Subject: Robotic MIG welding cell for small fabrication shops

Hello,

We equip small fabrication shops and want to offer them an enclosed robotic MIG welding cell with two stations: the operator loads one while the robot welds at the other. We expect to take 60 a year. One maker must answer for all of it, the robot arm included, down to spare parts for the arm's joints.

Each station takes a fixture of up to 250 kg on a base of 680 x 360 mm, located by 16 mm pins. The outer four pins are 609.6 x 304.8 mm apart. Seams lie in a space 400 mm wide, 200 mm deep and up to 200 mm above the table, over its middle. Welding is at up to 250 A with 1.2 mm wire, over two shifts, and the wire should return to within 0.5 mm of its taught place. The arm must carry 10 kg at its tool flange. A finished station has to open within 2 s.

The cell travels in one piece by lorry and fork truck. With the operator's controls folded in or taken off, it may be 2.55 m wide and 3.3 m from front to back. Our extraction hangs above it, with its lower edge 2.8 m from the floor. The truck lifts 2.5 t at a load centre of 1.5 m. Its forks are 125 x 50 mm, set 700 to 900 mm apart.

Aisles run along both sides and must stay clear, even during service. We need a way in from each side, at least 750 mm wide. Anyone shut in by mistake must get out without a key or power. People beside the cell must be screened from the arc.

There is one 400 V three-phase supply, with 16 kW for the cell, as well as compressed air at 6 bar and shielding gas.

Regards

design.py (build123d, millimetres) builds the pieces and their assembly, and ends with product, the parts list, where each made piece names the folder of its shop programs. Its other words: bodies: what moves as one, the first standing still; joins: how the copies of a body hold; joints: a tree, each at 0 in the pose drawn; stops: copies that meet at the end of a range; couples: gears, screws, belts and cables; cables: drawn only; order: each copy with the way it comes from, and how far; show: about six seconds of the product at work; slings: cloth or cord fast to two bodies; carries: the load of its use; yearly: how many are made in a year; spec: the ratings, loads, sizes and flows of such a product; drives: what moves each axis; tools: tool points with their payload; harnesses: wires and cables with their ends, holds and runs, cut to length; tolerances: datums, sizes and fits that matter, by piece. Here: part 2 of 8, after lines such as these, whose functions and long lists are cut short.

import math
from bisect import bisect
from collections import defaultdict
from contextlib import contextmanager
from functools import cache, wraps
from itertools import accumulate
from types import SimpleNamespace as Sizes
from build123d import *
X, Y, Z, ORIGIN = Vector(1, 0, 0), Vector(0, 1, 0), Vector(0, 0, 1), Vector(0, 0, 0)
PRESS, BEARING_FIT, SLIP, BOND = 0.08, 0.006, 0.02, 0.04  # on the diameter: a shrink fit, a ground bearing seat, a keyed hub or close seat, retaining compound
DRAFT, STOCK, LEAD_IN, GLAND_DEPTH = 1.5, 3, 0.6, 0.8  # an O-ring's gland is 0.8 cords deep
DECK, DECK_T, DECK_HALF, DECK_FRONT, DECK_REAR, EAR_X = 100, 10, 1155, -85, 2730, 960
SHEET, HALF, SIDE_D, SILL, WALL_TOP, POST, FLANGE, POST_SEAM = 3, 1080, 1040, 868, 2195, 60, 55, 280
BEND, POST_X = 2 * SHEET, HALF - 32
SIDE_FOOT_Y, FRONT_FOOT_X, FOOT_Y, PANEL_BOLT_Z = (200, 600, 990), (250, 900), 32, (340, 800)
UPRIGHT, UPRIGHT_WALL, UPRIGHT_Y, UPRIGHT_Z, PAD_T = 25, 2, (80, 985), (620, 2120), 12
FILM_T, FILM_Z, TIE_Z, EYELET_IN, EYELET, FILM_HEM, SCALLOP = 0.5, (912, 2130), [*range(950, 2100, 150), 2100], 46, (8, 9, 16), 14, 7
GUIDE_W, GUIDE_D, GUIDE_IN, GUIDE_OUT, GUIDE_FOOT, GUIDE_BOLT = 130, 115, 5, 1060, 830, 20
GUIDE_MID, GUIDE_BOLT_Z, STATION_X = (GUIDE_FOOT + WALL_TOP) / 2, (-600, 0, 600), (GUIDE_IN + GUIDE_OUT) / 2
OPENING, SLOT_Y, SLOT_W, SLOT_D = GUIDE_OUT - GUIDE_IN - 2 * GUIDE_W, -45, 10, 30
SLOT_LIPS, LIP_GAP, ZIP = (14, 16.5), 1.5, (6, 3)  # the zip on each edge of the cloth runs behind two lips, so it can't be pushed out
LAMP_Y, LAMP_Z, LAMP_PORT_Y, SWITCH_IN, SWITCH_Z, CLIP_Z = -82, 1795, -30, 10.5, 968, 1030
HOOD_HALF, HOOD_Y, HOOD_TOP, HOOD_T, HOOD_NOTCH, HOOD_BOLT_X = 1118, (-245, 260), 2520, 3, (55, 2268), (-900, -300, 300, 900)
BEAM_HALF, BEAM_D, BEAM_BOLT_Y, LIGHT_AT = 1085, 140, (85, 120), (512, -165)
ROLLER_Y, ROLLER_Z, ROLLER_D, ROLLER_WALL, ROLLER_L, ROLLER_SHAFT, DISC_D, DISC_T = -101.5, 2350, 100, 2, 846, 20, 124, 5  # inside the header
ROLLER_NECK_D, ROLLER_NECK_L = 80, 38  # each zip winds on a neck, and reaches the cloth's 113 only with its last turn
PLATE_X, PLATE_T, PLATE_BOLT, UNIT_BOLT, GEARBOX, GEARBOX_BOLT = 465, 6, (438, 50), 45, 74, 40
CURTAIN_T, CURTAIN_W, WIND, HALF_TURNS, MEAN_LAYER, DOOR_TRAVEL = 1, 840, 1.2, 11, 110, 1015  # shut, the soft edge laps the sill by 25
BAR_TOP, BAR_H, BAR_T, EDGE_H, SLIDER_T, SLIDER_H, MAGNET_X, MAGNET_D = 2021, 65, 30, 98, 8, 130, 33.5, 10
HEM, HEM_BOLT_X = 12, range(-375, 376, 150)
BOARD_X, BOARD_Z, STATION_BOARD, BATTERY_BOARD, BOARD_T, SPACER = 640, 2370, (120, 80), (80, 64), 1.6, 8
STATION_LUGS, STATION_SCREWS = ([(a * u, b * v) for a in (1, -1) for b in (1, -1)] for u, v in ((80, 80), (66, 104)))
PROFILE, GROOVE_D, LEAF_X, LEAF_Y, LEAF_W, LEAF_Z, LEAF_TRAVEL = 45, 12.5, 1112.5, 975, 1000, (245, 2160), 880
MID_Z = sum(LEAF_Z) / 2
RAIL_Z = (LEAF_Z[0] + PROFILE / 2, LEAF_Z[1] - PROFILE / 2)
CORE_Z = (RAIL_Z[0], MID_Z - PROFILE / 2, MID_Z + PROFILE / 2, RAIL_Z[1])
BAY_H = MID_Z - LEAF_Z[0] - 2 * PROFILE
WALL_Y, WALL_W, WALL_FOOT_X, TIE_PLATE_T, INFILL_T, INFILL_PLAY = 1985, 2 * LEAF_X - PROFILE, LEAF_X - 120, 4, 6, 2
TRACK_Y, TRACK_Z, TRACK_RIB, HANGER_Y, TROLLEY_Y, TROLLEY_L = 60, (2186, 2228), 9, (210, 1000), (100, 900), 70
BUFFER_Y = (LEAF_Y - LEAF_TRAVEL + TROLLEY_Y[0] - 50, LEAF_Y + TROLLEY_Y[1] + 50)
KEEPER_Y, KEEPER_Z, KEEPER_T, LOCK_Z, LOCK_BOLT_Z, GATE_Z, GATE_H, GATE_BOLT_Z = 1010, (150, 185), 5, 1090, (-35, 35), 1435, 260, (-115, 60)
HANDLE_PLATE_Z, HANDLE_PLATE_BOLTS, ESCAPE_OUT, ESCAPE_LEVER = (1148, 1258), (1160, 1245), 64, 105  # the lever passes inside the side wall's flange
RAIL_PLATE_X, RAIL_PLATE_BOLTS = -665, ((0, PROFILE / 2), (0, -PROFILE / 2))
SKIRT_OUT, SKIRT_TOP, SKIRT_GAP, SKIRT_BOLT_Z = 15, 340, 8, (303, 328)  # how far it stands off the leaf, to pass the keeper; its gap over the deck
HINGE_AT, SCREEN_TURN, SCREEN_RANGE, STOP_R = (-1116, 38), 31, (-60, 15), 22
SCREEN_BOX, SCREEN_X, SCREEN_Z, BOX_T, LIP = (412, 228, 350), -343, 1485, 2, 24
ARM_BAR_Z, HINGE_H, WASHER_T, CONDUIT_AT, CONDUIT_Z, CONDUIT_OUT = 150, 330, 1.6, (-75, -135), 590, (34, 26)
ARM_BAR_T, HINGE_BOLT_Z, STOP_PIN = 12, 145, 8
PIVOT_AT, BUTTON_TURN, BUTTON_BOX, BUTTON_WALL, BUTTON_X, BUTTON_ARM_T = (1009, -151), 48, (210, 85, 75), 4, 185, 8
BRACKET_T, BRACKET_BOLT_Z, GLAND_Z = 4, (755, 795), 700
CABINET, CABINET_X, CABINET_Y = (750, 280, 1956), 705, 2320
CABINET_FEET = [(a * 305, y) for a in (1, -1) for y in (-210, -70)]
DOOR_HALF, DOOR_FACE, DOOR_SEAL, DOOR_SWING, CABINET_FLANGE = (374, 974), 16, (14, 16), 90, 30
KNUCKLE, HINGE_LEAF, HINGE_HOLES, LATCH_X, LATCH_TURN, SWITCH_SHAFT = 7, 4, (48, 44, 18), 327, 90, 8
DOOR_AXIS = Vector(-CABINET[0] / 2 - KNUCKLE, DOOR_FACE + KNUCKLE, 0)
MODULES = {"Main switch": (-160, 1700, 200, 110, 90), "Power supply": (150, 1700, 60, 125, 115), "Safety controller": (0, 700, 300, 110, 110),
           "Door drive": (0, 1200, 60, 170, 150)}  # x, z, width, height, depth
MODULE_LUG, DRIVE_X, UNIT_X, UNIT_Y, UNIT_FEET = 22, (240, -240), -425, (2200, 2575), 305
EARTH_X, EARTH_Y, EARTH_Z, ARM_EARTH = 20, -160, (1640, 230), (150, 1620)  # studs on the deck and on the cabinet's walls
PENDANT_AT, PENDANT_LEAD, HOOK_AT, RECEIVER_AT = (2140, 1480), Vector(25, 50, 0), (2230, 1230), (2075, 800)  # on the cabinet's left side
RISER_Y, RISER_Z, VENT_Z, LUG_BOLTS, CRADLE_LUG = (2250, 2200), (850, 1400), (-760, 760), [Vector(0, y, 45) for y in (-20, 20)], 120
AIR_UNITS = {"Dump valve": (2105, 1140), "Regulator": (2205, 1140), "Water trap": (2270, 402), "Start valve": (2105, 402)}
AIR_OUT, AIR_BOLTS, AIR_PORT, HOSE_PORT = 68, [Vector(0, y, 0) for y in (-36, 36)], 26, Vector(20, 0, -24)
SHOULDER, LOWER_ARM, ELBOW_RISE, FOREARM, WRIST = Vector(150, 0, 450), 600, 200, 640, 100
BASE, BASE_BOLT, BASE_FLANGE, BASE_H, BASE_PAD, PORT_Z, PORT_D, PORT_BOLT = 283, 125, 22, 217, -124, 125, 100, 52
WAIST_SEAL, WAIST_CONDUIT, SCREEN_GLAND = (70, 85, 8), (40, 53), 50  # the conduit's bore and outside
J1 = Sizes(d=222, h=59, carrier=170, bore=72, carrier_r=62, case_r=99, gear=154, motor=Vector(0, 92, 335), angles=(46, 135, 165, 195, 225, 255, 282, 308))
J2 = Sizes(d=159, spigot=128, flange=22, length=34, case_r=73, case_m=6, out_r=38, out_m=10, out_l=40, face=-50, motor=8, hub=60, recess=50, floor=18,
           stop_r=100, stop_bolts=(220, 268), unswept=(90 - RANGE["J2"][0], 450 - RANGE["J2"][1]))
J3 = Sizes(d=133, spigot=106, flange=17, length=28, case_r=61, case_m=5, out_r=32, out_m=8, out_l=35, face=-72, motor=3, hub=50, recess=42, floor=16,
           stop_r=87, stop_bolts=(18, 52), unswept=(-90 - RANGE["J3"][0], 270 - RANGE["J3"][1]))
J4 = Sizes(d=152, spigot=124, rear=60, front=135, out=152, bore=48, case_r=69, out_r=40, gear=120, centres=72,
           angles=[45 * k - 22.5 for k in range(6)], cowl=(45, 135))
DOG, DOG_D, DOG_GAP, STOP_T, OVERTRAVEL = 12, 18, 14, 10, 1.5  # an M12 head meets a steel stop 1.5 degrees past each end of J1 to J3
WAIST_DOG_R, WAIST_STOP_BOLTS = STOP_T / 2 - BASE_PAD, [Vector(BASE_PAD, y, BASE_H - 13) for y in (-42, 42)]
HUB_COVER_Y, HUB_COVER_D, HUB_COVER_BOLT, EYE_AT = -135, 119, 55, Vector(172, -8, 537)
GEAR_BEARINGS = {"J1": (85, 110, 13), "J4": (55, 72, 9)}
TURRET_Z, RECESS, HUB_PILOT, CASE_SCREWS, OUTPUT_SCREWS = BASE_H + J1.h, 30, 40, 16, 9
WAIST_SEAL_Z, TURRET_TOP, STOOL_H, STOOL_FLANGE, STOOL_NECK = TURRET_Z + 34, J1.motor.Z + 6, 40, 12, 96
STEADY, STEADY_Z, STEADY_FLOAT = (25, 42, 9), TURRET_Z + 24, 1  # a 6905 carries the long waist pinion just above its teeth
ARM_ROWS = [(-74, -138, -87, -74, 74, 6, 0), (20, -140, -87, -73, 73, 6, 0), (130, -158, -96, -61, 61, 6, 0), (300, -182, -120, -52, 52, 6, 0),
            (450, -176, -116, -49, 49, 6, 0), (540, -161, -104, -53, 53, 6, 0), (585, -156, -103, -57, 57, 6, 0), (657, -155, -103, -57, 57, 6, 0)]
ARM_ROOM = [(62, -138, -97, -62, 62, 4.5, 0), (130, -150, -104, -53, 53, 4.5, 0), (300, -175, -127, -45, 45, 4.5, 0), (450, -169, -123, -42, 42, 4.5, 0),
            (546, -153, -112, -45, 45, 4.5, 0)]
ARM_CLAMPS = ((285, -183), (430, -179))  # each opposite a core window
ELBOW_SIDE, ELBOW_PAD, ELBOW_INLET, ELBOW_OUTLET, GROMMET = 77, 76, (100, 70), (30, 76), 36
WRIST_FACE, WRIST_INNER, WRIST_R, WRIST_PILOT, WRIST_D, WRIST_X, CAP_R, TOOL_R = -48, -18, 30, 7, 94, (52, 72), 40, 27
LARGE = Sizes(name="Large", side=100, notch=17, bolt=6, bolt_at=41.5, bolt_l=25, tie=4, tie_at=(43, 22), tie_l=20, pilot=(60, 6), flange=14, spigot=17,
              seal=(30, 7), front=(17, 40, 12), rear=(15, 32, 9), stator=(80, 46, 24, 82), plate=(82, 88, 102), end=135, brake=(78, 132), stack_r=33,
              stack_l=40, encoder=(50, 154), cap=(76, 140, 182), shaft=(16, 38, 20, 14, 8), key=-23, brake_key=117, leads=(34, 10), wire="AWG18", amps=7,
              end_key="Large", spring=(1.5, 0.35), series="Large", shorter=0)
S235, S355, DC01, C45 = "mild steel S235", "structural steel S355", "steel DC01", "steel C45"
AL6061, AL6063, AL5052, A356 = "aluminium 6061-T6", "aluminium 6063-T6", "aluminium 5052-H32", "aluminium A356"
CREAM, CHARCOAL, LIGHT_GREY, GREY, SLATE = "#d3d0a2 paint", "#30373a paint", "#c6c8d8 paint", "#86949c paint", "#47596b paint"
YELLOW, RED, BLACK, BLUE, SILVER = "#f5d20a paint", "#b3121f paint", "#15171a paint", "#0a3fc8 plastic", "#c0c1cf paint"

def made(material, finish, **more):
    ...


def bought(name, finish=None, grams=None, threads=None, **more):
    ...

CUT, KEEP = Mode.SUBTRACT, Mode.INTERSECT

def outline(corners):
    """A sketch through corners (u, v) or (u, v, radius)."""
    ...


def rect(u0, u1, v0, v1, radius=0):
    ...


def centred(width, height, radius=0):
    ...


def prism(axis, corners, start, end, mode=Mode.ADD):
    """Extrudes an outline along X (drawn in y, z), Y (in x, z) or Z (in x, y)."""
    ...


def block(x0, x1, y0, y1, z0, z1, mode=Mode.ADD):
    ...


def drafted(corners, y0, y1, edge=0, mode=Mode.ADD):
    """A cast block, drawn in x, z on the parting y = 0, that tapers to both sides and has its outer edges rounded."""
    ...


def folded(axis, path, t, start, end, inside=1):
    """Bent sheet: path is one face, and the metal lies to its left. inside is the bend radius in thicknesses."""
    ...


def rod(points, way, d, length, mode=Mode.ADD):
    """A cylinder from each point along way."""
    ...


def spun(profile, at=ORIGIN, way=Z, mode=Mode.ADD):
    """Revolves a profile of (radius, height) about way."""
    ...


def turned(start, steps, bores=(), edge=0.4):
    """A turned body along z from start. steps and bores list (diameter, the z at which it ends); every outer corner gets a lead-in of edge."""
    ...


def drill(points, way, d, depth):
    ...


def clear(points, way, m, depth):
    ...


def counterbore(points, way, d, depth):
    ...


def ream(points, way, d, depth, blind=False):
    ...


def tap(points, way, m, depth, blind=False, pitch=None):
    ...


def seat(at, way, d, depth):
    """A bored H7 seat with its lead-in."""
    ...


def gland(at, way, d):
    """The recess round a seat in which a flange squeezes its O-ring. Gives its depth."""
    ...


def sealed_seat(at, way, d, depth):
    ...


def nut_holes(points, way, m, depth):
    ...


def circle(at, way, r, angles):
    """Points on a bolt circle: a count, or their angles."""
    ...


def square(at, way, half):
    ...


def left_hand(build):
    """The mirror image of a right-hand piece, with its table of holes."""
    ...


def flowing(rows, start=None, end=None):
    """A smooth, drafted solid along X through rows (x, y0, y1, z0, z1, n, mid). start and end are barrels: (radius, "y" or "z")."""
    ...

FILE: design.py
@bought("eyelet 8 mm with its washer", "nickel", 1.2, material="brass C260", set=True)
def make_eyelet():
    bore, barrel, flange = EYELET
    with BuildPart() as eyelet:
        turned(-1.25, [(flange, -FILM_T / 2), (barrel, FILM_T / 2), (flange, 1.25)], [(bore, 1.25)], 0)
    return eyelet.part


@bought("flame-retardant cable tie 200 x 4.8", "black plastic", 1.2, material="PA6", flexible=True)
def make_film_tie():
    half, width, t = UPRIGHT / 2, 4.8, 1.2
    tip = math.sqrt(EYELET[0] ** 2 - width ** 2) / 2 - EYELET_IN
    side = [(half, half, 2 * UPRIGHT_WALL), (half, -half, 2 * UPRIGHT_WALL), (3.5, tip, 2)]
    loop = outline(side + [(-x, y, r) for x, y, r in side[::-1]])
    band = offset(loop, t) - loop
    with BuildPart() as tie:
        extrude(band, width / 2, both=True)
        block(-half - 6, -half - t / 2, 0, 8, -4, 4)
    return tie.part


# ---------------------------------------------------------------- Roll-up doors and header

GUIDE_OUTLINE = [(0, 0, 2), (0, -55), (1.5, -56.5), (0, -58), (0, -GUIDE_D, 5), (GUIDE_W, -GUIDE_D, 5),
                 (GUIDE_W, SLOT_Y - SLOT_W / 2, 2), (GUIDE_W - SLOT_D, SLOT_Y - SLOT_W / 2, 1), (GUIDE_W - SLOT_D, SLOT_Y + SLOT_W / 2, 1),
                 (GUIDE_W, SLOT_Y + SLOT_W / 2, 2), (GUIDE_W, 0, 2)]
GUIDE_VOID = [(6, -7, 1), (6, 3.5 - GUIDE_D, 2), (GUIDE_W - 3.5, 3.5 - GUIDE_D, 2), (GUIDE_W - 3.5, SLOT_Y - 8.5, 1), (GUIDE_W - SLOT_D - 3.5, SLOT_Y - 8.5, 4),
              (GUIDE_W - SLOT_D - 3.5, SLOT_Y + 8.5, 4), (GUIDE_W - 3.5, SLOT_Y + 8.5, 1), (GUIDE_W - 3.5, -7, 1)]


@made(AL6063, SILVER)
def make_door_guide():
    """Drilled alike from both ends, so that it serves on either side of an opening."""
    half = WALL_TOP - GUIDE_MID
    with BuildPart() as guide:
        prism("Z", GUIDE_OUTLINE, -half, half)
        prism("Z", GUIDE_VOID, -half, half, CUT)
        tap([(GUIDE_BOLT, 0, z) for z in GUIDE_BOLT_Z], Y, 6, 7)
        tap([(0, LAMP_Y, end * (LAMP_Z - GUIDE_MID)) for end in (1, -1)], -X, 6, 6)
        tap([(GUIDE_W - SWITCH_IN, 0, end * (GUIDE_MID - SWITCH_Z)) for end in (1, -1)], Y, 12, 7, pitch=1)
        drill([(0, LAMP_PORT_Y, 0)], -X, 10, 6)
        tap([(0, LAMP_PORT_Y, end * (GUIDE_MID - CLIP_Z)) for end in (1, -1)], -X, 8, 6)
        drill([(GUIDE_W, -80, z) for z in (-665, -400, -140, 140, 400, 665)], X, 10, 3.5)
    return guide.part


@made(S235, GREY)
def make_centre_bracket():
    with BuildPart() as bracket:
        folded("X", [(0, -48), (0, 0), (-30, 0)], BRACKET_T, -78, 78)
        prism("Z", rect(-GUIDE_IN - GUIDE_W, GUIDE_IN + GUIDE_W, -GUIDE_D - 2, -10, 3), -BRACKET_T, 0)
        clear([(side * 60, 0, -30) for side in (1, -1)], Y, 6, BRACKET_T)
    return bracket.part


def corner_bracket():
    with BuildPart() as bracket:
        folded("X", [(0, -105), (0, 0), (-40, 0)], BUTTON_ARM_T, -24, 26, 2)
        prism("Z", [(26, -30), (-118, -30, 3), (-118, -GUIDE_D - 2, 3), (-66, -GUIDE_D - 2, 5), (-66, -175, 20), (-12, -175, 20), (26, -GUIDE_D - 2, 10)],
              -BUTTON_ARM_T, 0)
        clear([(0, 0, z - GUIDE_FOOT) for z in BRACKET_BOLT_Z], Y, 6, BUTTON_ARM_T)
        clear([(PIVOT_AT[0] - POST_X, PIVOT_AT[1], 0)], Z, 8, BUTTON_ARM_T)
    return bracket.part


@made(S355, GREY)
def make_right_corner_bracket():
    return corner_bracket()


@made(S355, GREY)
def make_left_corner_bracket():
    with BuildPart() as bracket:
        left_hand(corner_bracket)
    return bracket.part


@made(DC01, LIGHT_GREY)
def make_head_beam():
    top = HOOD_TOP - HOOD_T
    with BuildPart() as beam:
        folded("X", [(BEAM_D, top), (0, top), (0, WALL_TOP), (BEAM_D, WALL_TOP)], SHEET, -BEAM_HALF, BEAM_HALF)
        for side in (1, -1):
            prism("Y", rect(side * (STATION_X + PLATE_X), side * (BEAM_HALF + 20), ROLLER_Z - 100, ROLLER_Z + 55, 8), 0, SHEET, CUT)
            clear([(side * POST_X, y, WALL_TOP) for y in BEAM_BOLT_Y], -Z, 6, SHEET)
            drill([(side * POST_X, FOOT_Y, WALL_TOP)], -Z, GROMMET, SHEET)
            clear([(side * STATION_X + a * PLATE_BOLT[0], 0, ROLLER_Z + b * PLATE_BOLT[1]) for a in (1, -1) for b in (1, -1)], -Y, 6, SHEET)
            tap([(side * BOARD_X + v, 0, BOARD_Z + u) for u, v in STATION_LUGS], -Y, 4, SHEET)
        nut_holes([(x, BEAM_D / 2, top) for x in HOOD_BOLT_X], Z, 6, SHEET)
    return beam.part


@made(AL5052, LIGHT_GREY)
def make_hood():
    """24 kg: two people lift it off, once the work lights are unplugged."""
    front, rear = HOOD_Y
    with BuildPart() as hood:
        folded("X", [(rear, HOOD_NOTCH[1]), (rear, HOOD_TOP), (front, HOOD_TOP), (front, WALL_TOP), (-GUIDE_D - 3, WALL_TOP)], HOOD_T, HOOD_T - HOOD_HALF,
               HOOD_HALF - HOOD_T)
        clear([(x, BEAM_D / 2, HOOD_TOP) for x in HOOD_BOLT_X], Z, 6, HOOD_T)
        drill([(side * LIGHT_AT[0], LIGHT_AT[1], WALL_TOP) for side in (1, -1)], -Z, 22.5, HOOD_T)
    return hood.part


@made(AL5052, LIGHT_GREY)
def make_hood_end():
    (front, rear), (y, z) = HOOD_Y, HOOD_NOTCH
    with BuildPart() as end:
        prism("X", [(front, WALL_TOP, 4), (y, WALL_TOP, 2), (y, z, 4), (rear, z), (rear, HOOD_TOP, 4), (front, HOOD_TOP, 4)], -HOOD_T / 2, HOOD_T / 2)
    return end.part


@made(S235, "zinc steel")
def make_roller_plate():
    outer = PLATE_X + PLATE_T
    with BuildPart() as plate:
        folded("Z", [(outer, -60), (outer, -ROLLER_Y), (outer - 48, -ROLLER_Y)], PLATE_T, -70, 70)
        drill([X * outer], X, 30, PLATE_T)
        tap(square(X * outer, X, GEARBOX_BOLT), X, 6, PLATE_T)
        tap([(PLATE_BOLT[0], -ROLLER_Y, b * PLATE_BOLT[1]) for b in (1, -1)], Y, 6, PLATE_T)
    return plate.part


def roller_tube(d, length):
    with BuildPart() as tube:
        rod([X * (-length / 2)], X, d, length)
        rod([X * (-length / 2)], X, d - 2 * ROLLER_WALL, length, CUT)
    return tube.part


@made(S235, "zinc steel")
def make_roller_tube():
    return roller_tube(ROLLER_D, ROLLER_L - 2 * ROLLER_NECK_L)


@made(S235, "zinc steel")
def make_roller_neck():
    return roller_tube(ROLLER_NECK_D, ROLLER_NECK_L)


def roller_disc(d):
    with BuildPart() as disc:
        rod([X * (-DISC_T / 2)], X, d, DISC_T)
        drill([X * (DISC_T / 2)], X, ROLLER_SHAFT + 0.2, DISC_T)
        drill([(DISC_T / 2, 0, 30)], X, 10, DISC_T)  # vent
    return disc.part


@made(S235, "zinc steel")
def make_roller_disc():
    return roller_disc(DISC_D)


@made(S235, "zinc steel")
def make_roller_bulkhead():
    return roller_disc(ROLLER_D - 2 * ROLLER_WALL - 0.2)


KEY_X, KEY_L, KEY_FLOOR = PLATE_X + PLATE_T + GEARBOX / 2, 50, 6.5
KEYWAY = rect(KEY_X - KEY_L / 2, KEY_X + KEY_L / 2, -3, 3, 3)


@made(S355, "zinc steel")
def make_roller_shaft():
    with BuildPart() as shaft:
        rod([X * (1 - PLATE_X)], X, ROLLER_SHAFT, 2 * PLATE_X + PLATE_T + GEARBOX - 3)
        prism("Z", KEYWAY, KEY_FLOOR, ROLLER_SHAFT, CUT)  # DIN 6885 keyway 6 x 3.5
    return shaft.part


@made("fabric", "#1a1e28 fabric")
def make_curtain():
    """Spark-resistant coated cloth: five and a half turns on the roller, of which 2.5 stay on when it is shut, and the drop to the bar."""
    def side(out):
        corners = [(-ROLLER_D / 2 - out, -WIND)]
        for k in range(HALF_TURNS):
            r, up = ROLLER_D / 2 + k * WIND / 2 + out, 1 - 2 * (k % 2)
            y, z = (0, 0) if up > 0 else (-WIND / 2, -WIND)
            corners += [(y - up * r, z + up * r, r), (y + up * r, z + up * r, r)]
        return corners + [(r, BAR_TOP - HEM - ROLLER_Z)]
    with BuildPart() as curtain:
        prism("X", side(0) + side(CURTAIN_T)[::-1], -CURTAIN_W / 2, CURTAIN_W / 2)
        clear([(x, HEM_Y + SLOT_Y - ROLLER_Y, BAR_TOP - HEM / 2 - ROLLER_Z) for x in HEM_BOLT_X], -Y, 4, CURTAIN_T)
    return curtain.part


@bought("half zip for roller curtains, by the metre", "black fabric", 25, material="fabric")
def make_curtain_zip():
    width, thickness = ZIP
    with BuildPart() as bead:
        prism("Z", rect(1 - width, 1, -thickness / 2, thickness / 2, 1), BAR_TOP - HEM, ROLLER_Z - 40)
        block(-width, 0, -CURTAIN_T / 2, CURTAIN_T / 2, BAR_TOP - HEM, ROLLER_Z, CUT)
    return bead.part


@bought("PVC guide insert for half zips, 16 x 10, by the metre", "black plastic", 120, material="PVC")
def make_zip_track():
    (mouth, lips), half, wall = SLOT_LIPS, SLOT_W / 2 - 0.05, 1.5
    with BuildPart() as track:
        for corners, mode in ((rect(-SLOT_D, -mouth, -half, half, 1.2), Mode.ADD), (rect(wall - SLOT_D, -lips, wall - half, half - wall, 0.5), CUT),
                              (rect(-lips, -mouth, -LIP_GAP / 2, LIP_GAP / 2), CUT)):
            prism("Z", corners, GUIDE_FOOT - GUIDE_MID, WALL_TOP - GUIDE_MID, mode)
    return track.part


HEM_Y = ROLLER_Y - SLOT_Y + ROLLER_D / 2 + (HALF_TURNS - 1) * WIND / 2
EDGE_FEET = (-9.5, 9.5)


def tee(y, z, play=0):
    """A T-slot in the bar's underside; with play, the soft edge's foot that hangs in it"""
    side = [(1.5 - play, 0), (1.5 - play, 2.5), (3 - play, 2.5), (3 - play, 6 - 2 * play)]
    return [(y - u, z + v) for u, v in side] + [(y + u, z + v) for u, v in side[::-1]]


BAR_OUTLINE = [(-BAR_T / 2, -BAR_H, 2), *(p for y in EDGE_FEET for p in tee(y, -BAR_H)), (BAR_T / 2, -BAR_H, 2), (BAR_T / 2, -HEM, 2), (HEM_Y, -HEM),
               (HEM_Y, 0, 0.5), (-BAR_T / 2, 0, 2), *((deep - BAR_T / 2, z - k * BAR_H / 4) for k in (1, 2, 3) for deep, z in ((0, 1), (0.6, 0), (0, -1)))]
BAR_VOIDS = [rect(-4.1, 4.1, -62, -15, 0.5), rect(-12.5, -6.5, -56.5, -3, 1), rect(6.5, 12.5, -56.5, -15, 1)]


@made(AL6063, SILVER)
def make_bottom_bar():
    half = OPENING / 2 - 2
    with BuildPart() as bar:
        prism("X", BAR_OUTLINE, -half, half)
        for void in BAR_VOIDS:
            prism("X", void, -half, half, CUT)
        tap([(end * (half - 25), BAR_T / 2, -38.5) for end in (1, -1)], Y, 6, 11)
        tap([(x, HEM_Y, -HEM / 2) for x in HEM_BOLT_X], Y, 4, 6)
    return bar.part


@made(AL5052, "aluminium")
def make_hem_strip():
    with BuildPart() as strip:  # clamps the cloth to the bar
        prism("Y", rect(2 - OPENING / 2, OPENING / 2 - 2, -HEM, 0, 2), 0, SHEET)
        clear([(x, 0, -HEM / 2) for x in HEM_BOLT_X], -Y, 4, SHEET)
    return strip.part


@made("acetal (POM)", "black plastic")
def make_bar_slider():
    edge, foot = 26 + SLOT_LIPS[0], 23 - SLIDER_H
    with BuildPart() as slider:  # so tall that the bar jams when one end is lifted by 15, less than its lap
        prism("Y", [(-25, 23, 4), (-25, -23, 4), (26, -23), (26, foot, 4), (edge, foot, 4), (edge, 23, 4)], -SLIDER_T / 2, SLIDER_T / 2)
        clear([Y * (SLIDER_T / 2)], Y, 6, SLIDER_T)
        drill([(MAGNET_X, SLIDER_T / 2, 0)], Y, MAGNET_D - PRESS, SLIDER_T)
    return slider.part


EDGE_OUTLINE = [(-13, 0), (-13, -46, 3), (-8, -50, 2), (-16, -58, 8), (-16, -EDGE_H, 16), (16, -EDGE_H, 16), (16, -58, 8), (8, -50, 2), (13, -46, 3), (13, 0),
                *[p for y in EDGE_FEET for p in tee(y, 0, 0.2)][::-1]]
EDGE_VOIDS = [rect(-10, 10, -47, -3, 5), rect(-13, 13, 3 - EDGE_H, -52, 13)]


@made("rubber EPDM", "black rubber")
def make_soft_edge():
    half = OPENING / 2 - 3
    with BuildPart() as edge:
        prism("X", EDGE_OUTLINE, -half, half)
        for void in EDGE_VOIDS:
            prism("X", void, -half, half, CUT)
    return edge.part


# ---------------------------------------------------------------- Sliding leaves and rear wall


def frame_profile(axis, cells, slotted):
    """Outline and voids of the 45 mm profile, one or two cells high. The leaves' has plain faces, the rear wall's is slotted all round."""
    half, rise = PROFILE / 2, PROFILE * (cells - 1) / 2
    groove = [(-3.2, 0), (-3.2, 4), (-9, 4), (-9, 7.5), (-4, GROOVE_D), (4, GROOVE_D), (9, 7.5), (9, 4), (3.2, 4), (3.2, 0)]
    cores = sorted({-rise, rise})
    one = [(half, -half - rise, 2), *((half - deep, v + along, 0) for v in cores for along, deep in groove if slotted),
           *((half - deep, along, 0) for along, deep in ((-1, 0), (0, 0.8), (1, 0)) if rise and not slotted),
           (half, half + rise, 2), *((-along, half + rise - deep, 0) for along, deep in groove)]
    rings = [one + [(-u, -v, r) for u, v, r in one], *(rect(-3.2, 3.2, v - 3.2, v + 3.2, 3.2) for v in cores)]
    if slotted:
        rings += [rect(a * 12.5, a * 19.5, b * (rise + 12.5), b * (rise + 19.5)) for a in (1, -1) for b in (1, -1)] + [centred(38, 19)] * (cells - 1)
    else:
        rings += [rect(a * 11.5, a * 20, -20 - rise, 20 + rise, 1) for a in (1, -1)] + [centred(18, 28, 1)] * (cells - 1)
    rings = [[(v, u, r) for u, v, r in corners] for corners in rings] if axis == "Z" else rings
    return rings[0], rings[1:]


def framing(axis, cells, slotted, start, end):
    corners, voids = frame_profile(axis, cells, slotted)
    prism(axis, corners, start, end)
    for void in voids:
        prism(axis, void, start, end, CUT)


def rail(cells, length, slotted=False):
    """A rail along x, with both ends of its cores tapped."""
    framing("X", cells, slotted, -length / 2, length / 2)
    for end in (1, -1):
        tap([(end * length / 2, 0, PROFILE * (k - (cells - 1) / 2)) for k in range(cells)], X * end, 8, 22, blind=True)


def stile(top, slotted=False):
    """An upright whose rails lie toward -x."""
    framing("Z", 1, slotted, LEAF_Z[0], top)
    counterbore([(PROFILE / 2, 0, z) for z in CORE_Z], X, 14, GROOVE_D + 0.5)
    clear([(PROFILE / 2, 0, z) for z in CORE_Z], X, 8, PROFILE)


def face_threads(points, depth=PROFILE - GROOVE_D):
    tap([(x, -PROFILE / 2, z) for x, z in points], -Y, 6, depth)


GUSSET_BOLTS, JOINT_BOLTS = ((0, -45), (0, -150), (-80, 0), (-160, 0)), ((0, 0), (-75, 22.5), (-75, -22.5))
CORNER_BOLTS = ((0, 20), (0, 70), (-53, 0))


@made(AL6063, SILVER)
def make_leaf_stile():
    with BuildPart() as part:
        stile(LEAF_Z[1])
        face_threads([(0, LOCK_Z + z) for z in LOCK_BOLT_Z] + [(0, z) for z in HANDLE_PLATE_BOLTS + SKIRT_BOLT_Z], PROFILE)
        drill([(0, -PROFILE / 2, LOCK_Z)], -Y, 10, PROFILE)
    return part.part


@made(AL6063, SILVER)
def make_leaf_rail():
    with BuildPart() as part:
        rail(1, LEAF_W - 2 * PROFILE)
        tap([(y - LEAF_W / 2, 0, PROFILE / 2) for y in TROLLEY_Y], Z, 8, PROFILE)
    return part.part


@made(AL6063, SILVER)
def make_leaf_mid_rail():
    with BuildPart() as part:
        rail(2, LEAF_W - 2 * PROFILE)
    return part.part


@made(AL6063, SILVER)
def make_wall_post():
    with BuildPart() as part:
        stile(TRACK_Z[1], slotted=True)
        face_threads([(0, RAIL_Z[1] + z) for x, z in GUSSET_BOLTS if not x] + [(0, MID_Z)] + [(0, RAIL_Z[0] + z) for x, z in CORNER_BOLTS if not x])
        tap([(PROFILE / 2, 0, level + z) for level, bolts in ((LOCK_Z, LOCK_BOLT_Z), (GATE_Z, GATE_BOLT_Z)) for z in bolts], X, 6, PROFILE - GROOVE_D)
        tap([Z * TRACK_Z[1]], Z, 8, 22, blind=True)
    return part.part


@made(AL6063, SILVER)
def make_wall_rail():
    with BuildPart() as part:
        rail(1, WALL_W, slotted=True)
        face_threads([(side * (LEAF_X + x), 0) for x, z in GUSSET_BOLTS + CORNER_BOLTS if x for side in (1, -1)])
    return part.part


@made(AL6063, SILVER)
def make_wall_mid_rail():
    with BuildPart() as part:
        rail(2, WALL_W, slotted=True)
        face_threads([(side * (LEAF_X + x), z) for x, z in JOINT_BOLTS if x for side in (1, -1)])
        face_threads([(RAIL_PLATE_X + x, z) for x, z in RAIL_PLATE_BOLTS])
    return part.part


@made(AL5052, "aluminium")
def make_rail_plate():
    """Bridges both slots of the mid rail, behind the reamer."""
    with BuildPart() as plate:
        prism("Y", centred(48, 80, 4), -TIE_PLATE_T, 0)
        clear([(x, 0, z) for x, z in RAIL_PLATE_BOLTS], Y, 6, TIE_PLATE_T)
    return plate.part


@made(DC01, "zinc steel")
def make_handle_plate():
    """On the stile's inner face, over the escape release, where the mid rail's two screws have weakened it."""
    with BuildPart() as plate:
        prism("X", rect(-22, 22, *HANDLE_PLATE_Z, 4), 0, SHEET)
        clear([Z * z for z in HANDLE_PLATE_BOLTS], -X, 6, SHEET)
    return plate.part


def infill(width):
    with BuildPart() as sheet:  # stands in the lower groove, with room to grow when warm
        prism("Y", centred(width + 2 * GROOVE_D - 2 * INFILL_PLAY, BAY_H + 2 * GROOVE_D - INFILL_PLAY), -INFILL_T / 2, INFILL_T / 2)
    return sheet.part


@made("ABS V0", BLUE)
def make_leaf_infill():
    return infill(LEAF_W - 2 * PROFILE)


@made("ABS V0", BLUE)
def make_wall_infill():
    return infill(WALL_W)

@made(AL5052, "aluminium")
def make_wall_gusset():
    with BuildPart() as gusset:
        prism("Y", [(21, 21, 4), (-185, 21, 4), (-185, -22, 4), (-22, -175, 4), (21, -175, 4)], -TIE_PLATE_T / 2, TIE_PLATE_T / 2)
        clear([(x, TIE_PLATE_T / 2, z) for x, z in GUSSET_BOLTS], Y, 6, TIE_PLATE_T)
    return gusset.part


@made(AL5052, "aluminium")
def make_joint_plate():
    with BuildPart() as plate:
        prism("Y", rect(-100, 21, -43, 43, 4), -TIE_PLATE_T / 2, TIE_PLATE_T / 2)
        clear([(x, TIE_PLATE_T / 2, z) for x, z in JOINT_BOLTS], Y, 6, TIE_PLATE_T)
    return plate.part


@made(AL5052, "aluminium")
def make_corner_plate():
    with BuildPart() as plate:
        prism("Y", [(21, -21, 4), (21, 85, 4), (-21, 85, 4), (-21, 21, 4), (-63, 21, 4), (-63, -21, 4)], -TIE_PLATE_T / 2, TIE_PLATE_T / 2)
        clear([(x, TIE_PLATE_T / 2, z) for x, z in CORNER_BOLTS], Y, 6, TIE_PLATE_T)
    return plate.part


@made(S235, "zinc steel")
def make_wall_foot():
    with BuildPart() as foot:
        folded("X", [(-65, DECK), (0, DECK), (0, RAIL_Z[0] + 20)], TIE_PLATE_T, -55, 55)
        clear([(x, 0, RAIL_Z[0]) for x in (-40, 40)], Y, 6, TIE_PLATE_T)
        clear([(0, -40, DECK)], -Z, 8, TIE_PLATE_T)
    return foot.part


TRACK_OUTLINE = [(7, 0), (22.5, 0, 3), (22.5, 42, 3), (-22.5, 42, 3), (-22.5, 0, 3), (-7, 0), (-7, 3), (-19.5, 3), (-19.5, 37),
                 (-6, 37), (-6, 42 - TRACK_RIB), (6, 42 - TRACK_RIB), (6, 37), (19.5, 37), (19.5, 3), (7, 3)]


@made(AL6063, "#e2e3dc paint")
def make_leaf_track():
    with BuildPart() as track:
        prism("Y", TRACK_OUTLINE, TRACK_Y, WALL_Y)
        tap([(0, y, 42) for y in (*HANGER_Y, WALL_Y - 20)], Z, 6, TRACK_RIB)
        clear([(0, y, 42) for y in BUFFER_Y], Z, 6, TRACK_RIB)
    return track.part


@made(S235, "zinc steel")
def make_track_hanger():
    reach, rise = LEAF_X - POST_X, TRACK_Z[1] - WALL_TOP
    with BuildPart() as hanger:
        folded("Y", [(-18, 0), (34, 0), (34, rise), (reach + 18, rise)], BRACKET_T, -25, 25)
        clear([ORIGIN, (reach, 0, rise)], -Z, 6, BRACKET_T)
    return hanger.part


@made(S235, "zinc steel")
def make_track_strap():
    with BuildPart() as strap:
        prism("Z", rect(-20, 20, -38, 42, 4), 0, BRACKET_T)
        clear([Y * -20], -Z, 6, BRACKET_T)
        clear([Y * (PROFILE / 2)], -Z, 8, BRACKET_T)
    return strap.part


@made(S235, "zinc steel")
def make_leaf_keeper():
    out = LEAF_X + PROFILE / 2 + 1 - HALF
    with BuildPart() as keeper:
        folded("Y", [(out, LEAF_Z[0] + 30), (out, LEAF_Z[0] - 30), (0, LEAF_Z[0] - 30), (0, KEEPER_Z[0] - 15)], KEEPER_T, -24, 24)
        clear([Z * z for z in KEEPER_Z], -X, 6, KEEPER_T)
    return keeper.part


@made(DC01, LIGHT_GREY)
def make_leaf_skirt():
    """Closes the strip under a leaf. It passes outside the keeper, and both its ends turn in under the leaf."""
    half, face, foot = LEAF_W / 2, SKIRT_OUT + BOX_T, DECK + SKIRT_GAP
    with BuildPart() as skirt:
        folded("Y", [(0, SKIRT_TOP), (0, LEAF_Z[0] + 40), (SKIRT_OUT, LEAF_Z[0] + 40), (SKIRT_OUT, foot)], BOX_T, 2.5 * BOX_T - half, half - 2.5 * BOX_T)
        folded("Z", [(-PROFILE, -half), (face, -half), (face, half), (-PROFILE, half)], BOX_T, foot, LEAF_Z[0] - 20)
        clear([(0, end * (LEAF_W - PROFILE) / 2, z) for end in (1, -1) for z in SKIRT_BOLT_Z], -X, 6, BOX_T)
    return skirt.part


# ---------------------------------------------------------------- Screen box, button arms and cabinet


def lip_bolts(size, rows):
    return [(side * (size[0] / 2 - LIP / 2 - 2), 0, z) for side in (1, -1) for z in rows]


def box_wrap(size, rows=()):
    """Three sides of an enclosure, open toward +y, with a lip on the left and right ones for a seal or for rows of clinch nuts."""
    half, depth, height = size[0] / 2, size[1], size[2]
    folded("Z", [(LIP - half, 0), (-half, 0), (-half, -depth), (half, -depth), (half, 0), (half - LIP, 0)], BOX_T, -height / 2, height / 2)
    if rows:
        nut_holes(lip_bolts(size, rows), Y, 5, BOX_T)


def box_end(size):
    prism("Z", rect(-size[0] / 2, size[0] / 2, -size[1], 0, 2 * BOX_T), 0, BOX_T)


SCREEN_ROWS, CABINET_ROWS = (-110, 110), (-850, 0, 850)
SCREEN_BODY, COVER_RIM, COVER_PLAY = (SCREEN_BOX[0], SCREEN_BOX[1] - BOX_T - 1, SCREEN_BOX[2]), 25, 0.3
RIM_SCREWS = {side: [Vector(side * SCREEN_BOX[0] / 2, 16 - SCREEN_BOX[1], z) for z in SCREEN_ROWS] for side in (1, -1)}
PANEL_AT, PANEL, SWITCH_AT, DATA_PORT_AT = (8, 38), (312, 236), {"Key switch": -50, "Reset button": 52}, (-125, -55)
VENT_AT, VENT_HALF = Vector(-SCREEN_BOX[0] / 2, -120, 95), 50
SIDE_SCREWS = {side: [Vector(side * SCREEN_BOX[0] / 2, -22, z) for z in (-150, 150)] for side in (1, -1)}
PANEL_BOLTS = [(a * 146, b * 108) for a in (1, -1) for b in (1, -1)]


@made(DC01, CREAM)
def make_screen_box():
    (width, depth, height), half = SCREEN_BODY, SCREEN_BODY[0] / 2
    with BuildPart() as box:
        box_wrap(SCREEN_BODY, SCREEN_ROWS)
        prism("Y", centred(width - 2 * LIP, height - 2 * LIP, 5), -depth, BOX_T - depth, CUT)
        prism("X", rect(VENT_AT.Y - 46, VENT_AT.Y + 46, VENT_AT.Z - 38, VENT_AT.Z + 38, 5), -half, BOX_T - half, CUT)
        nut_holes(square(VENT_AT, X, VENT_HALF), -X, 5, BOX_T)
        for side, points in SIDE_SCREWS.items():
            nut_holes(points + RIM_SCREWS[side], X * side, 5, BOX_T)
        clear([(-half, DATA_PORT_AT[0], DATA_PORT_AT[1] + z) for z in (-65, 65)], -X, 4, BOX_T)
        drill([(-half, *DATA_PORT_AT)], -X, 60, BOX_T)
    return box.part


@made(DC01, CREAM)
def make_screen_cover():
    width, depth, height = SCREEN_BOX
    with BuildPart() as cover:
        pan(width / 2 + COVER_PLAY + BOX_T, height / 2 + COVER_PLAY + 2 * BOX_T, -depth, COVER_RIM - depth)
        prism("Y", rect(PANEL_AT[0] - 137, PANEL_AT[0] + 137, PANEL_AT[1] - 101, PANEL_AT[1] + 101, 2), -depth, BOX_T - depth, CUT)
        clear([(PANEL_AT[0] + u, -depth, PANEL_AT[1] + v) for u, v in PANEL_BOLTS], -Y, 4, BOX_T)
        drill([(x, -depth, -130) for x in SWITCH_AT.values()], -Y, 22.5, BOX_T)  # IEC 60947 22 mm holes
        for side, points in RIM_SCREWS.items():
            clear([p + X * (side * COVER_PLAY) for p in points], X * -side, 5, BOX_T)
    return cover.part


@made(DC01, CREAM)
def make_vent_plate():
    with BuildPart() as plate:
        prism("X", centred(2 * VENT_HALF + 22, 2 * VENT_HALF + 18, 6), -BOX_T, 0)
        for z in range(-32, 33, 16):  # louvres as slots
            prism("X", rect(-45, 45, z - 3, z + 3, 3), -BOX_T, 0, CUT)
        clear(square(ORIGIN, X, VENT_HALF), X, 5, BOX_T)
    return plate.part


@made(DC01, CREAM)
def make_screen_box_top():
    with BuildPart() as top:
        box_end(SCREEN_BODY)
    return top.part


@made(DC01, CREAM)
def make_screen_box_floor():
    with BuildPart() as floor:
        box_end(SCREEN_BODY)
        drill([(*CONDUIT_AT, 0)], -Z, 22.5, BOX_T)
    return floor.part


@made(DC01, CREAM)
def make_screen_box_back():
    with BuildPart() as back:
        prism("Y", centred(SCREEN_BOX[0], SCREEN_BOX[2] + 2 * BOX_T, 3), 0, SHEET)
        clear(lip_bolts(SCREEN_BOX, SCREEN_ROWS), -Y, 5, SHEET)
    return back.part


@made(S235, "#9aa592 paint")
def make_screen_bar():
    with BuildPart() as bar:
        block(-420, -10, -ARM_BAR_T / 2, ARM_BAR_T / 2, -15, 15)
        ream([(-STOP_R, 0, 15)], Z, STOP_PIN, 30)
    return bar.part


@made(S235, "#9aa592 paint")
def make_hinge_post():
    with BuildPart() as post:
        prism("Z", centred(20, 20), -HINGE_H / 2, HINGE_H / 2)
        for end in (1, -1):
            tap([Z * (end * HINGE_H / 2)], Z * end, 8, 16, blind=True)
    return post.part


@made(S235, "#9aa592 paint")
def make_hinge_bracket():
    web, half = -HALF - HINGE_AT[0], HINGE_H / 2 + WASHER_T + BRACKET_T
    with BuildPart() as bracket:
        folded("Y", [(-32, -half), (web, -half), (web, half), (-32, half)], BRACKET_T, -31, 31)
        drill([Z * half], Z, 8.2, BRACKET_T)
        drill([Z * -half], -Z, 8.2, BRACKET_T)
        clear([(web, 0, end * HINGE_BOLT_Z) for end in (1, -1)], X, 6, BRACKET_T)
        with BuildSketch(Plane.XY.offset(half)):  # the stop pins' slots
            with BuildLine(mode=Mode.PRIVATE):
                arc = CenterArc((0, 0), STOP_R, 180 + SCREEN_TURN + SCREEN_RANGE[0], SCREEN_RANGE[1] - SCREEN_RANGE[0])
            SlotArc(arc, STOP_PIN + 0.6)
        extrude(amount=-2 * half, mode=CUT)
    return bracket.part


BUTTON_BOLTS = [(a * (BUTTON_BOX[0] / 2 - 8), b * (BUTTON_BOX[1] / 2 - 8), 0) for a in (1, -1) for b in (1, -1)]


@made(S355, GREY)
def make_button_arm():
    start, end, half = BUTTON_X - BUTTON_BOX[0] / 2, BUTTON_X + BUTTON_BOX[0] / 2 + 12, BUTTON_BOX[1] / 2
    with BuildPart() as arm:
        prism("Z", [(-20, -20, 20), (start - 25, -20, 10), (start, -half, 5), (end, -half, 5), (end, half, 5), (start, half, 5), (start - 25, 20, 10),
                    (-20, 20, 20)], 0, BUTTON_ARM_T)
        tap([ORIGIN], -Z, 8, BUTTON_ARM_T)
        clear([Vector(p) + X * BUTTON_X for p in BUTTON_BOLTS], -Z, 5, BUTTON_ARM_T)
    return arm.part


CABINET_MID = DECK + BOX_T + CABINET[2] / 2
CABINET_PORTS = {"right": ((60, -CABINET[1], 160), -Y, GROMMET), "left": ((-100, -CABINET[1], 160), -Y, GROMMET),
                 "supply": ((-CABINET[0] / 2, -70, 380), -X, 32.5), "power": ((-CABINET[0] / 2, -120, 520), -X, GROMMET),
                 "signal": ((-CABINET[0] / 2, -190, 600), -X, GROMMET)}


def module_places():
    return [(name, x, z, size) for name, (at, z, *size) in MODULES.items() for x in (DRIVE_X if name == "Door drive" else [at])]


MODULE_NUTS = [Vector(x, -CABINET[1], z - CABINET_MID + end * (size[1] / 2 + MODULE_LUG)) for _, x, z, size in module_places() for end in (1, -1)]
SIDE_NUTS = {side: [Vector(side * CABINET[0] / 2, y - CABINET_Y, z - CABINET_MID) + p for y, z in units for p in bolts] for side, units, bolts in (
    (1, AIR_UNITS.values(), AIR_BOLTS), (-1, ((PENDANT_AT[0], PENDANT_AT[1] + CRADLE_LUG), HOOK_AT, RECEIVER_AT), LUG_BOLTS))}
JAMB_HOLES = [Vector(KNUCKLE, -HINGE_HOLES[0], end * HINGE_HOLES[2]) for end in (1, -1)]  # from a hinge's middle
DOOR_HOLES = [Vector(HINGE_HOLES[1], -KNUCKLE, end * HINGE_HOLES[2]) for end in (1, -1)]
JAMB_NUTS, DOOR_NUTS = ([DOOR_AXIS + Z * z + p for z in CABINET_ROWS for p in holes] for holes in (JAMB_HOLES, DOOR_HOLES))
SIDE_NUTS[-1] += JAMB_NUTS
LATCHES = [Vector(LATCH_X, DOOR_FACE, z) for z in CABINET_ROWS]
ISOLATOR_AT = Vector(MODULES["Main switch"][0], DOOR_FACE, MODULES["Main switch"][1] - CABINET_MID)


@made(DC01, CREAM)
def make_cabinet():
    with BuildPart() as cabinet:
        box_wrap(CABINET)
        nut_holes(MODULE_NUTS, -Y, 5, BOX_T)
        for side, points in SIDE_NUTS.items():
            nut_holes(points, X * side, 5, BOX_T)
        clear([(-CABINET[0] / 2, y - CABINET_Y, z - CABINET_MID) for y in RISER_Y for z in RISER_Z], -X, 8, BOX_T)
        for at, way, d in CABINET_PORTS.values():
            drill([Vector(at) - Z * CABINET_MID], way, d, BOX_T)
    return cabinet.part


def cabinet_end(inward):
    """Top or floor. Its flange joins the two lips, so that the door's seal has a land all round; the reliefs are welded shut."""
    half, face = CABINET[0] / 2 - LIP, BOX_T * (inward < 0)
    box_end(CABINET)
    block(-half - BOX_T, half + BOX_T, -4 * BOX_T, 0, 0, BOX_T, CUT)
    folded("X", [(-LIP, face), (0, face), (0, face + inward * CABINET_FLANGE)][::inward], BOX_T, -half, half)


@made(DC01, CREAM)
def make_cabinet_top():
    with BuildPart() as top:
        cabinet_end(-1)
    return top.part


@made(DC01, CREAM)
def make_cabinet_floor():
    with BuildPart() as floor:
        cabinet_end(1)
        clear([(x, y, 0) for x, y in CABINET_FEET], -Z, 8, BOX_T)
        drill([(EARTH_X, EARTH_Y, 0)], -Z, 90, BOX_T)
    return floor.part


def pan(half_width, half_height, face, edge):
    """A sheet in x and z whose outside lies at y = face, with four flanges that reach to y = edge."""
    turn = 1 if face > edge else -1
    folded("Z", [(half_width, edge), (half_width, face), (-half_width, face), (-half_width, edge)][::turn], BOX_T,
           2.5 * BOX_T - half_height, half_height - 2.5 * BOX_T)
    folded("X", [(edge, -half_height), (face, -half_height), (face, half_height), (edge, half_height)][::turn], BOX_T,
           2.5 * BOX_T - half_width, half_width - 2.5 * BOX_T)


@made(DC01, CREAM)
def make_cabinet_door():
    with BuildPart() as door:
        pan(*DOOR_HALF, DOOR_FACE, BOX_T)
        nut_holes(DOOR_NUTS, Y, 5, BOX_T)
        drill([*LATCHES, ISOLATOR_AT], Y, 22.5, BOX_T)
        for z in [level + rise for level in VENT_Z for rise in range(-40, 41, 20)]:
            prism("Y", rect(-120, 120, z - 3, z + 3, 3), DOOR_FACE - BOX_T, DOOR_FACE, CUT)
    return door.part


@bought("enclosure filter mat G3, 260 x 110 x 10", "white fabric", 6, material="felt")
def make_filter_mat():
    with BuildPart() as mat:
        prism("Y", centred(260, 110), -10, 0)
    return mat.part


# ---------------------------------------------------------------- The arm's castings

BASE_PINS, BASE_DATUM = [(a * 75, b * 131, BASE_FLANGE + 2) for a in (1, -1) for b in (1, -1)], rect(BASE / 2 - 2.5, BASE / 2 + 22, -100, 100, 11)
BASE_DOWELS, BASE_EARTH = [Y * 131, Y * -131], Vector(-40, 131, BASE_FLANGE)


@cache
def base_casting():
    with BuildPart() as casting:
        extrude(Plane.XY.offset(-STOCK) * outline(centred(BASE, BASE, 16)), BASE_FLANGE + 2 + STOCK, taper=DRAFT)
        extrude(outline(centred(240, 240, 80)), BASE_H + STOCK, taper=3)
        extrude(outline(rect(BASE_PAD - 8, -60, -72, 72, 14)), BASE_H + STOCK, taper=DRAFT)
        fillet(casting.faces().filter_by(Plane.XY).sort_by(Axis.Z)[1].inner_wires().edges(), 3)
    return casting.part


@cache
def base_room():
    with BuildPart() as room:
        extrude(Plane.XY.offset(-STOCK - 1) * outline(centred(220, 220, 70)), BASE_H - 18, taper=3)
        fillet(room.faces().sort_by(Axis.Z)[-1].edges(), 12)
        with BuildPart():  # the hand hole behind the connector box
            rod([Z * PORT_Z], -X, PORT_D, BASE)
            add(base_casting(), mode=KEEP)
    return room.part


@made("cast iron", SLATE)
def make_arm_base():
    with BuildPart() as base:
        add(base_casting())
        add(base_room(), mode=CUT)
        block(-BASE, BASE, -BASE, BASE, 0, BASE_H, KEEP)
        block(-BASE, BASE_PAD, -BASE, BASE, PORT_Z - 72, BASE_H, CUT)
        prism("Z", BASE_DATUM, 0, BASE_FLANGE + 3, CUT)  # the gate is milled off here
        counterbore(square(Z * (BASE_FLANGE + 2), Z, BASE_BOLT), Z, 26, 2)
        clear(square(ORIGIN, Z, BASE_BOLT), -Z, 16, BASE_FLANGE + 2)  # four M16 on a 250 square
        drill(BASE_PINS, Z, 8, BASE_FLANGE + 2)  # these hold the casting on the mill
        seat(Z * BASE_H, Z, 90, 24)
        tap(circle(Z * BASE_H, Z, J1.carrier_r, 6), Z, 10, 23)
        tap(square((BASE_PAD, 0, PORT_Z), X, PORT_BOLT), -X, 5, 11, blind=True)
        tap(WAIST_STOP_BOLTS, -X, 10, 17, blind=True)
        ream(BASE_DOWELS, -Z, 8, BASE_FLANGE + 2)
        counterbore([BASE_EARTH + Z * 2], Z, 14, 2)
        tap([BASE_EARTH], Z, 6, 12, blind=True)
    return base.part


# A grease inlet and a vent for each gear chamber: place, way out, depth
WAIST_PORTS = [(p, Z, 12) for p in circle(Z * (TURRET_Z + 30), Z, 73, (180, 270))]
TURRET_PORTS = WAIST_PORTS + [(SHOULDER + Y * (J2.face + RECESS - 5) + way * 88, way, 25) for way in (X, Z)]
ELBOW_PORTS = [*((Y * (J3.face + RECESS - 5) + way * 72, way, 20) for way in (-X, -Z)), *((Vector(87, 0, ELBOW_RISE) + way * (J4.d / 2), way, 15) for way in (Y, Z))]
FOREARM_PORTS = [(Vector(FOREARM - 32, -90, 0) + way * 65, way, 15.5) for way in (Z, -Z)]
WRIST_PORTS = [(X * 64 + way * (WRIST_D / 2), way, 19) for way in (Z, -Z)]
REDUCER_FACE = rect(40, 250, 335, 545)
WAIST_PAD, SHOULDER_PAD = rect(-70, 70, 38, 162, 11), rect(SHOULDER.X - 56, SHOULDER.X + 56, SHOULDER.Z - 56, SHOULDER.Z + 56, 11)


@cache
def turret_casting():
    with BuildPart() as casting:
        spun([(0, TURRET_Z - 8), (145, TURRET_Z - 8), (145, TURRET_Z + 19, 5), (88, TURRET_Z + 26, 8), (62, TURRET_Z + 46, 8), (0, TURRET_Z + 52)])
        drafted([(50, TURRET_Z - 8, 6), (165, TURRET_Z - 8, 6), (238, 385, 25), (238, 538, 60), (62, 538, 70), (62, 345, 10)], J2.face - STOCK, J2.motor + STOCK, 4)
        drafted(rect(-57, 57, TURRET_Z + 4, TURRET_TOP, 9), -46, J1.motor.Y + 54, 4)
        drafted(rect(40, 75, TURRET_Z + 4, J1.motor.Z + 5, 3), -48, 9, 2)
        with BuildPart():  # the chin under the shoulder motor
            drafted([(140, TURRET_Z + 2, 4), (170, TURRET_Z + 2, 4), (236, 386, 20), (236, 490, 5), (212, 490, 5), (212, 392, 8)], -10, 60)
            prism("X", [(58, 270), (50, 385), (14, 430), (12, 500), (70, 500), (70, 270)], 100, 250, CUT)
        prism("X", [(-150, TURRET_Z - 2), (0, TURRET_Z - 5.5), (150, TURRET_Z - 2), (150, TURRET_Z - 20), (-150, TURRET_Z - 20)], -150, 250, CUT)
    return casting.part


def joint_wall(at, j):
    """The seats and threads for a cycloidal reducer on one face of a wall and a large servo on the other."""
    sealed_seat(at + Y * j.face, -Y, j.spigot, RECESS)
    seat(at + Y * (j.face + RECESS), -Y, LARGE.pilot[0], j.motor - j.face - RECESS)
    gland(at + Y * j.motor, Y, LARGE.pilot[0])
    tap(circle(at + Y * j.face, Y, j.case_r, CASE_SCREWS), -Y, j.case_m, 15, blind=True)
    tap(square(at + Y * j.motor, Y, LARGE.bolt_at), Y, LARGE.bolt, 13, blind=True)
    tap(stop_bolts(at + Y * j.face, j), -Y, 10, 22, blind=True)


@made("cast iron", YELLOW)
def make_turret():
    with BuildPart() as turret:
        add(turret_casting())
        block(-150, 250, -150, 150, TURRET_Z - 10, TURRET_Z, CUT)
        prism("Z", WAIST_PAD, J1.motor.Z, J1.motor.Z + 10, CUT)
        prism("Y", REDUCER_FACE, -70, J2.face, CUT)
        prism("Y", SHOULDER_PAD, J2.motor, 20, CUT)
        joint_wall(SHOULDER, J2)
        seat(Z * TURRET_Z, -Z, J1.gear + 10, 18)  # centre gear's chamber
        seat(Z * (TURRET_Z + 18), -Z, GEAR_BEARINGS["J1"][1] + BOND, GEAR_BEARINGS["J1"][2])
        seat(Z * (TURRET_Z + 31), -Z, 98, 3)
        seat(Z * WAIST_SEAL_Z, -Z, *WAIST_SEAL[1:])
        seat(Z * (WAIST_SEAL_Z + WAIST_SEAL[2]), -Z, J1.bore, 25)
        sealed_seat(J1.motor, Z, LARGE.pilot[0], LARGE.pilot[1] + 2)
        mouth, floor = J1.motor.Z - LARGE.pilot[1] - 2, STEADY_Z - STEADY_FLOAT
        seat((0, J1.motor.Y, mouth), Z, STEADY[1] + SLIP, mouth - floor)
        counterbore([(0, J1.motor.Y, floor)], Z, 34, floor - TURRET_Z + 0.5)
        tap(square(J1.motor, Z, LARGE.bolt_at), Z, LARGE.bolt, 13, blind=True)
        counterbore(circle(Z * (TURRET_Z + 30), Z, J1.case_r, J1.angles), Z, 15, 12)
        clear(circle(Z * TURRET_Z, Z, J1.case_r, J1.angles), -Z, 8, 26)
        counterbore([(x, y, TURRET_Z + 26) for x, y in STAY_FEET], Z, 20, 8)
        tap([(x, y, TURRET_Z) for x, y in STAY_FEET], -Z, 8, 22)
        counterbore([at + Z * 14 for at, _, _ in WAIST_PORTS], Z, 15, 14)
        tap([(WAIST_DOG_R, 0, TURRET_Z)], -Z, DOG, 23, blind=True)
        counterbore([EYE_AT + Z * 2], Z, 26, 2)
        tap([EYE_AT], Z, 10, 19, blind=True)
        for at, way, depth in TURRET_PORTS:
            tap([at], way, 8, depth, pitch=1)
    return turret.part


ARM_DOGS = [Vector(J2.stop_r, J2.face - DOG_GAP, 0), Vector(LOWER_ARM - J3.stop_r, J3.face - DOG_GAP, 0)]


@cache
def lower_arm_casting():
    with BuildPart() as casting:
        add(flowing(ARM_ROWS, (80, "y"), (66, "y")))
        for x, j in ((0, J2), (LOWER_ARM, J3)):
            spun([(0, 5), (j.hub, 2), (j.hub, -22), (0, -22)], (x, j.face - j.length, 0), Y)
        for x, y in ARM_CLAMPS:
            spun([(0, 3), (13, 2), (17, -6), (0, -6)], (x, y, 0), -Y)
        for at, length in zip(ARM_DOGS, (35, 28)):
            spun([(0, STOCK + 0.5), (15, STOCK - 0.5), (19, -length), (0, -length)], at, Y)
    return casting.part


@cache
def lower_arm_room():
    with BuildPart() as room:
        add(flowing(ARM_ROOM))
        rod([(x, -150, 0) for x, _ in ARM_CLAMPS], Y, 34, 90)
    return room.part


@made(A356, YELLOW)
def make_lower_arm():
    with BuildPart() as arm:
        add(lower_arm_casting())
        add(lower_arm_room(), mode=CUT)
        for x, j in ((0, J2), (LOWER_ARM, J3)):
            face = Vector(x, j.face - j.length, 0)
            rod([face], Y, 2 * j.hub + 2, 10, CUT)
            rod([face - Y * j.floor], -Y, 2 * j.recess, 80, CUT)
            seat(face, Y, HUB_PILOT, j.floor + 1)
            clear(circle(face, Y, j.out_r, OUTPUT_SCREWS), Y, j.out_m, j.floor)
        counterbore([(x, y - 4, 0) for x, y in ARM_CLAMPS], -Y, 30, 4)
        tap([(x, y - 4, 0) for x, y in ARM_CLAMPS], -Y, 8, 18)
        rod(ARM_DOGS, Y, 36, 2 * STOCK, CUT)
        tap(ARM_DOGS, Y, DOG, 23, blind=True)
        rod([Y * HUB_COVER_Y], -Y, HUB_COVER_D + 1, 20, CUT)
        tap(circle(Y * HUB_COVER_Y, Y, HUB_COVER_BOLT, 3), -Y, 4, 9, blind=True)
    return arm.part


ELBOW_WINDOW = [(69, -50, 8), (94, -50, 8), (96, 4, 8), (126, 32, 4), (69, 32, 8)]
STEP_FACE, STEP_Z = J4.front + 1, 64
STEP_PAD, STEP_BOLTS = rect(-48, 48, STEP_Z - 11, STEP_Z + 11, 7), [Vector(STEP_FACE, y, STEP_Z) for y in (-31, 31)]
ELBOW_DRAINS = [Vector(82, J3.face, -35), Vector(102, J3.face, 22)]
ELBOW_MOTOR_PAD, FEEDER_PAD, ROLL_FACE = rect(-85, 52, -85, 92, 11), rect(-75, 20, -85, 20, 11), rect(-90, 90, 100, 290, 11)


@cache
def elbow_casting():
    with BuildPart() as casting:
        rod([(40, 0, ELBOW_RISE)], X, J4.d, 110)
        drafted(rect(J4.rear - 5, J4.front + 5, 100, 300), -80, 80, mode=KEEP)
        drafted(rect(J4.rear - 4, J4.front + 4, 36, 165, 8), -56, 66, 5)
        drafted([(55, -8, 5), (108, -8, 8), (160, 36, 6), (160, 50, 6), (55, 50, 5)], -70, ELBOW_SIDE + STOCK, 2)
        drafted(rect(54, 108, -67, 6, 6), -44, ELBOW_SIDE + STOCK, 2)
        drafted([(-66, 10, 8), (70, 10, 8), (70, ELBOW_PAD + 4, 8), (-50, ELBOW_PAD + 4, 8)], -69, J3.motor + STOCK)
        drafted([(38, 12, 6), (96, 12, 6), (96, 38, 6), (66, 78, 6), (38, 78, 6)], J3.face - STOCK, 2)  # the stop's pad
        spun([(0, J3.face - STOCK), (71, J3.face - STOCK), (73, 0), (72.8, J3.motor + STOCK), (0, J3.motor + STOCK)], ORIGIN, Y)
    return casting.part


@cache
def elbow_room():
    with BuildPart() as room:
        prism("Y", [(69, -50, 8), (94, -50, 8), (96, 4, 8), (126, 32, 8), (126, 108, 10), (78, 108, 8), (69, 95, 8)], -34, 54)
        prism("Y", ELBOW_WINDOW, 50, ELBOW_SIDE + 30)
    return room.part
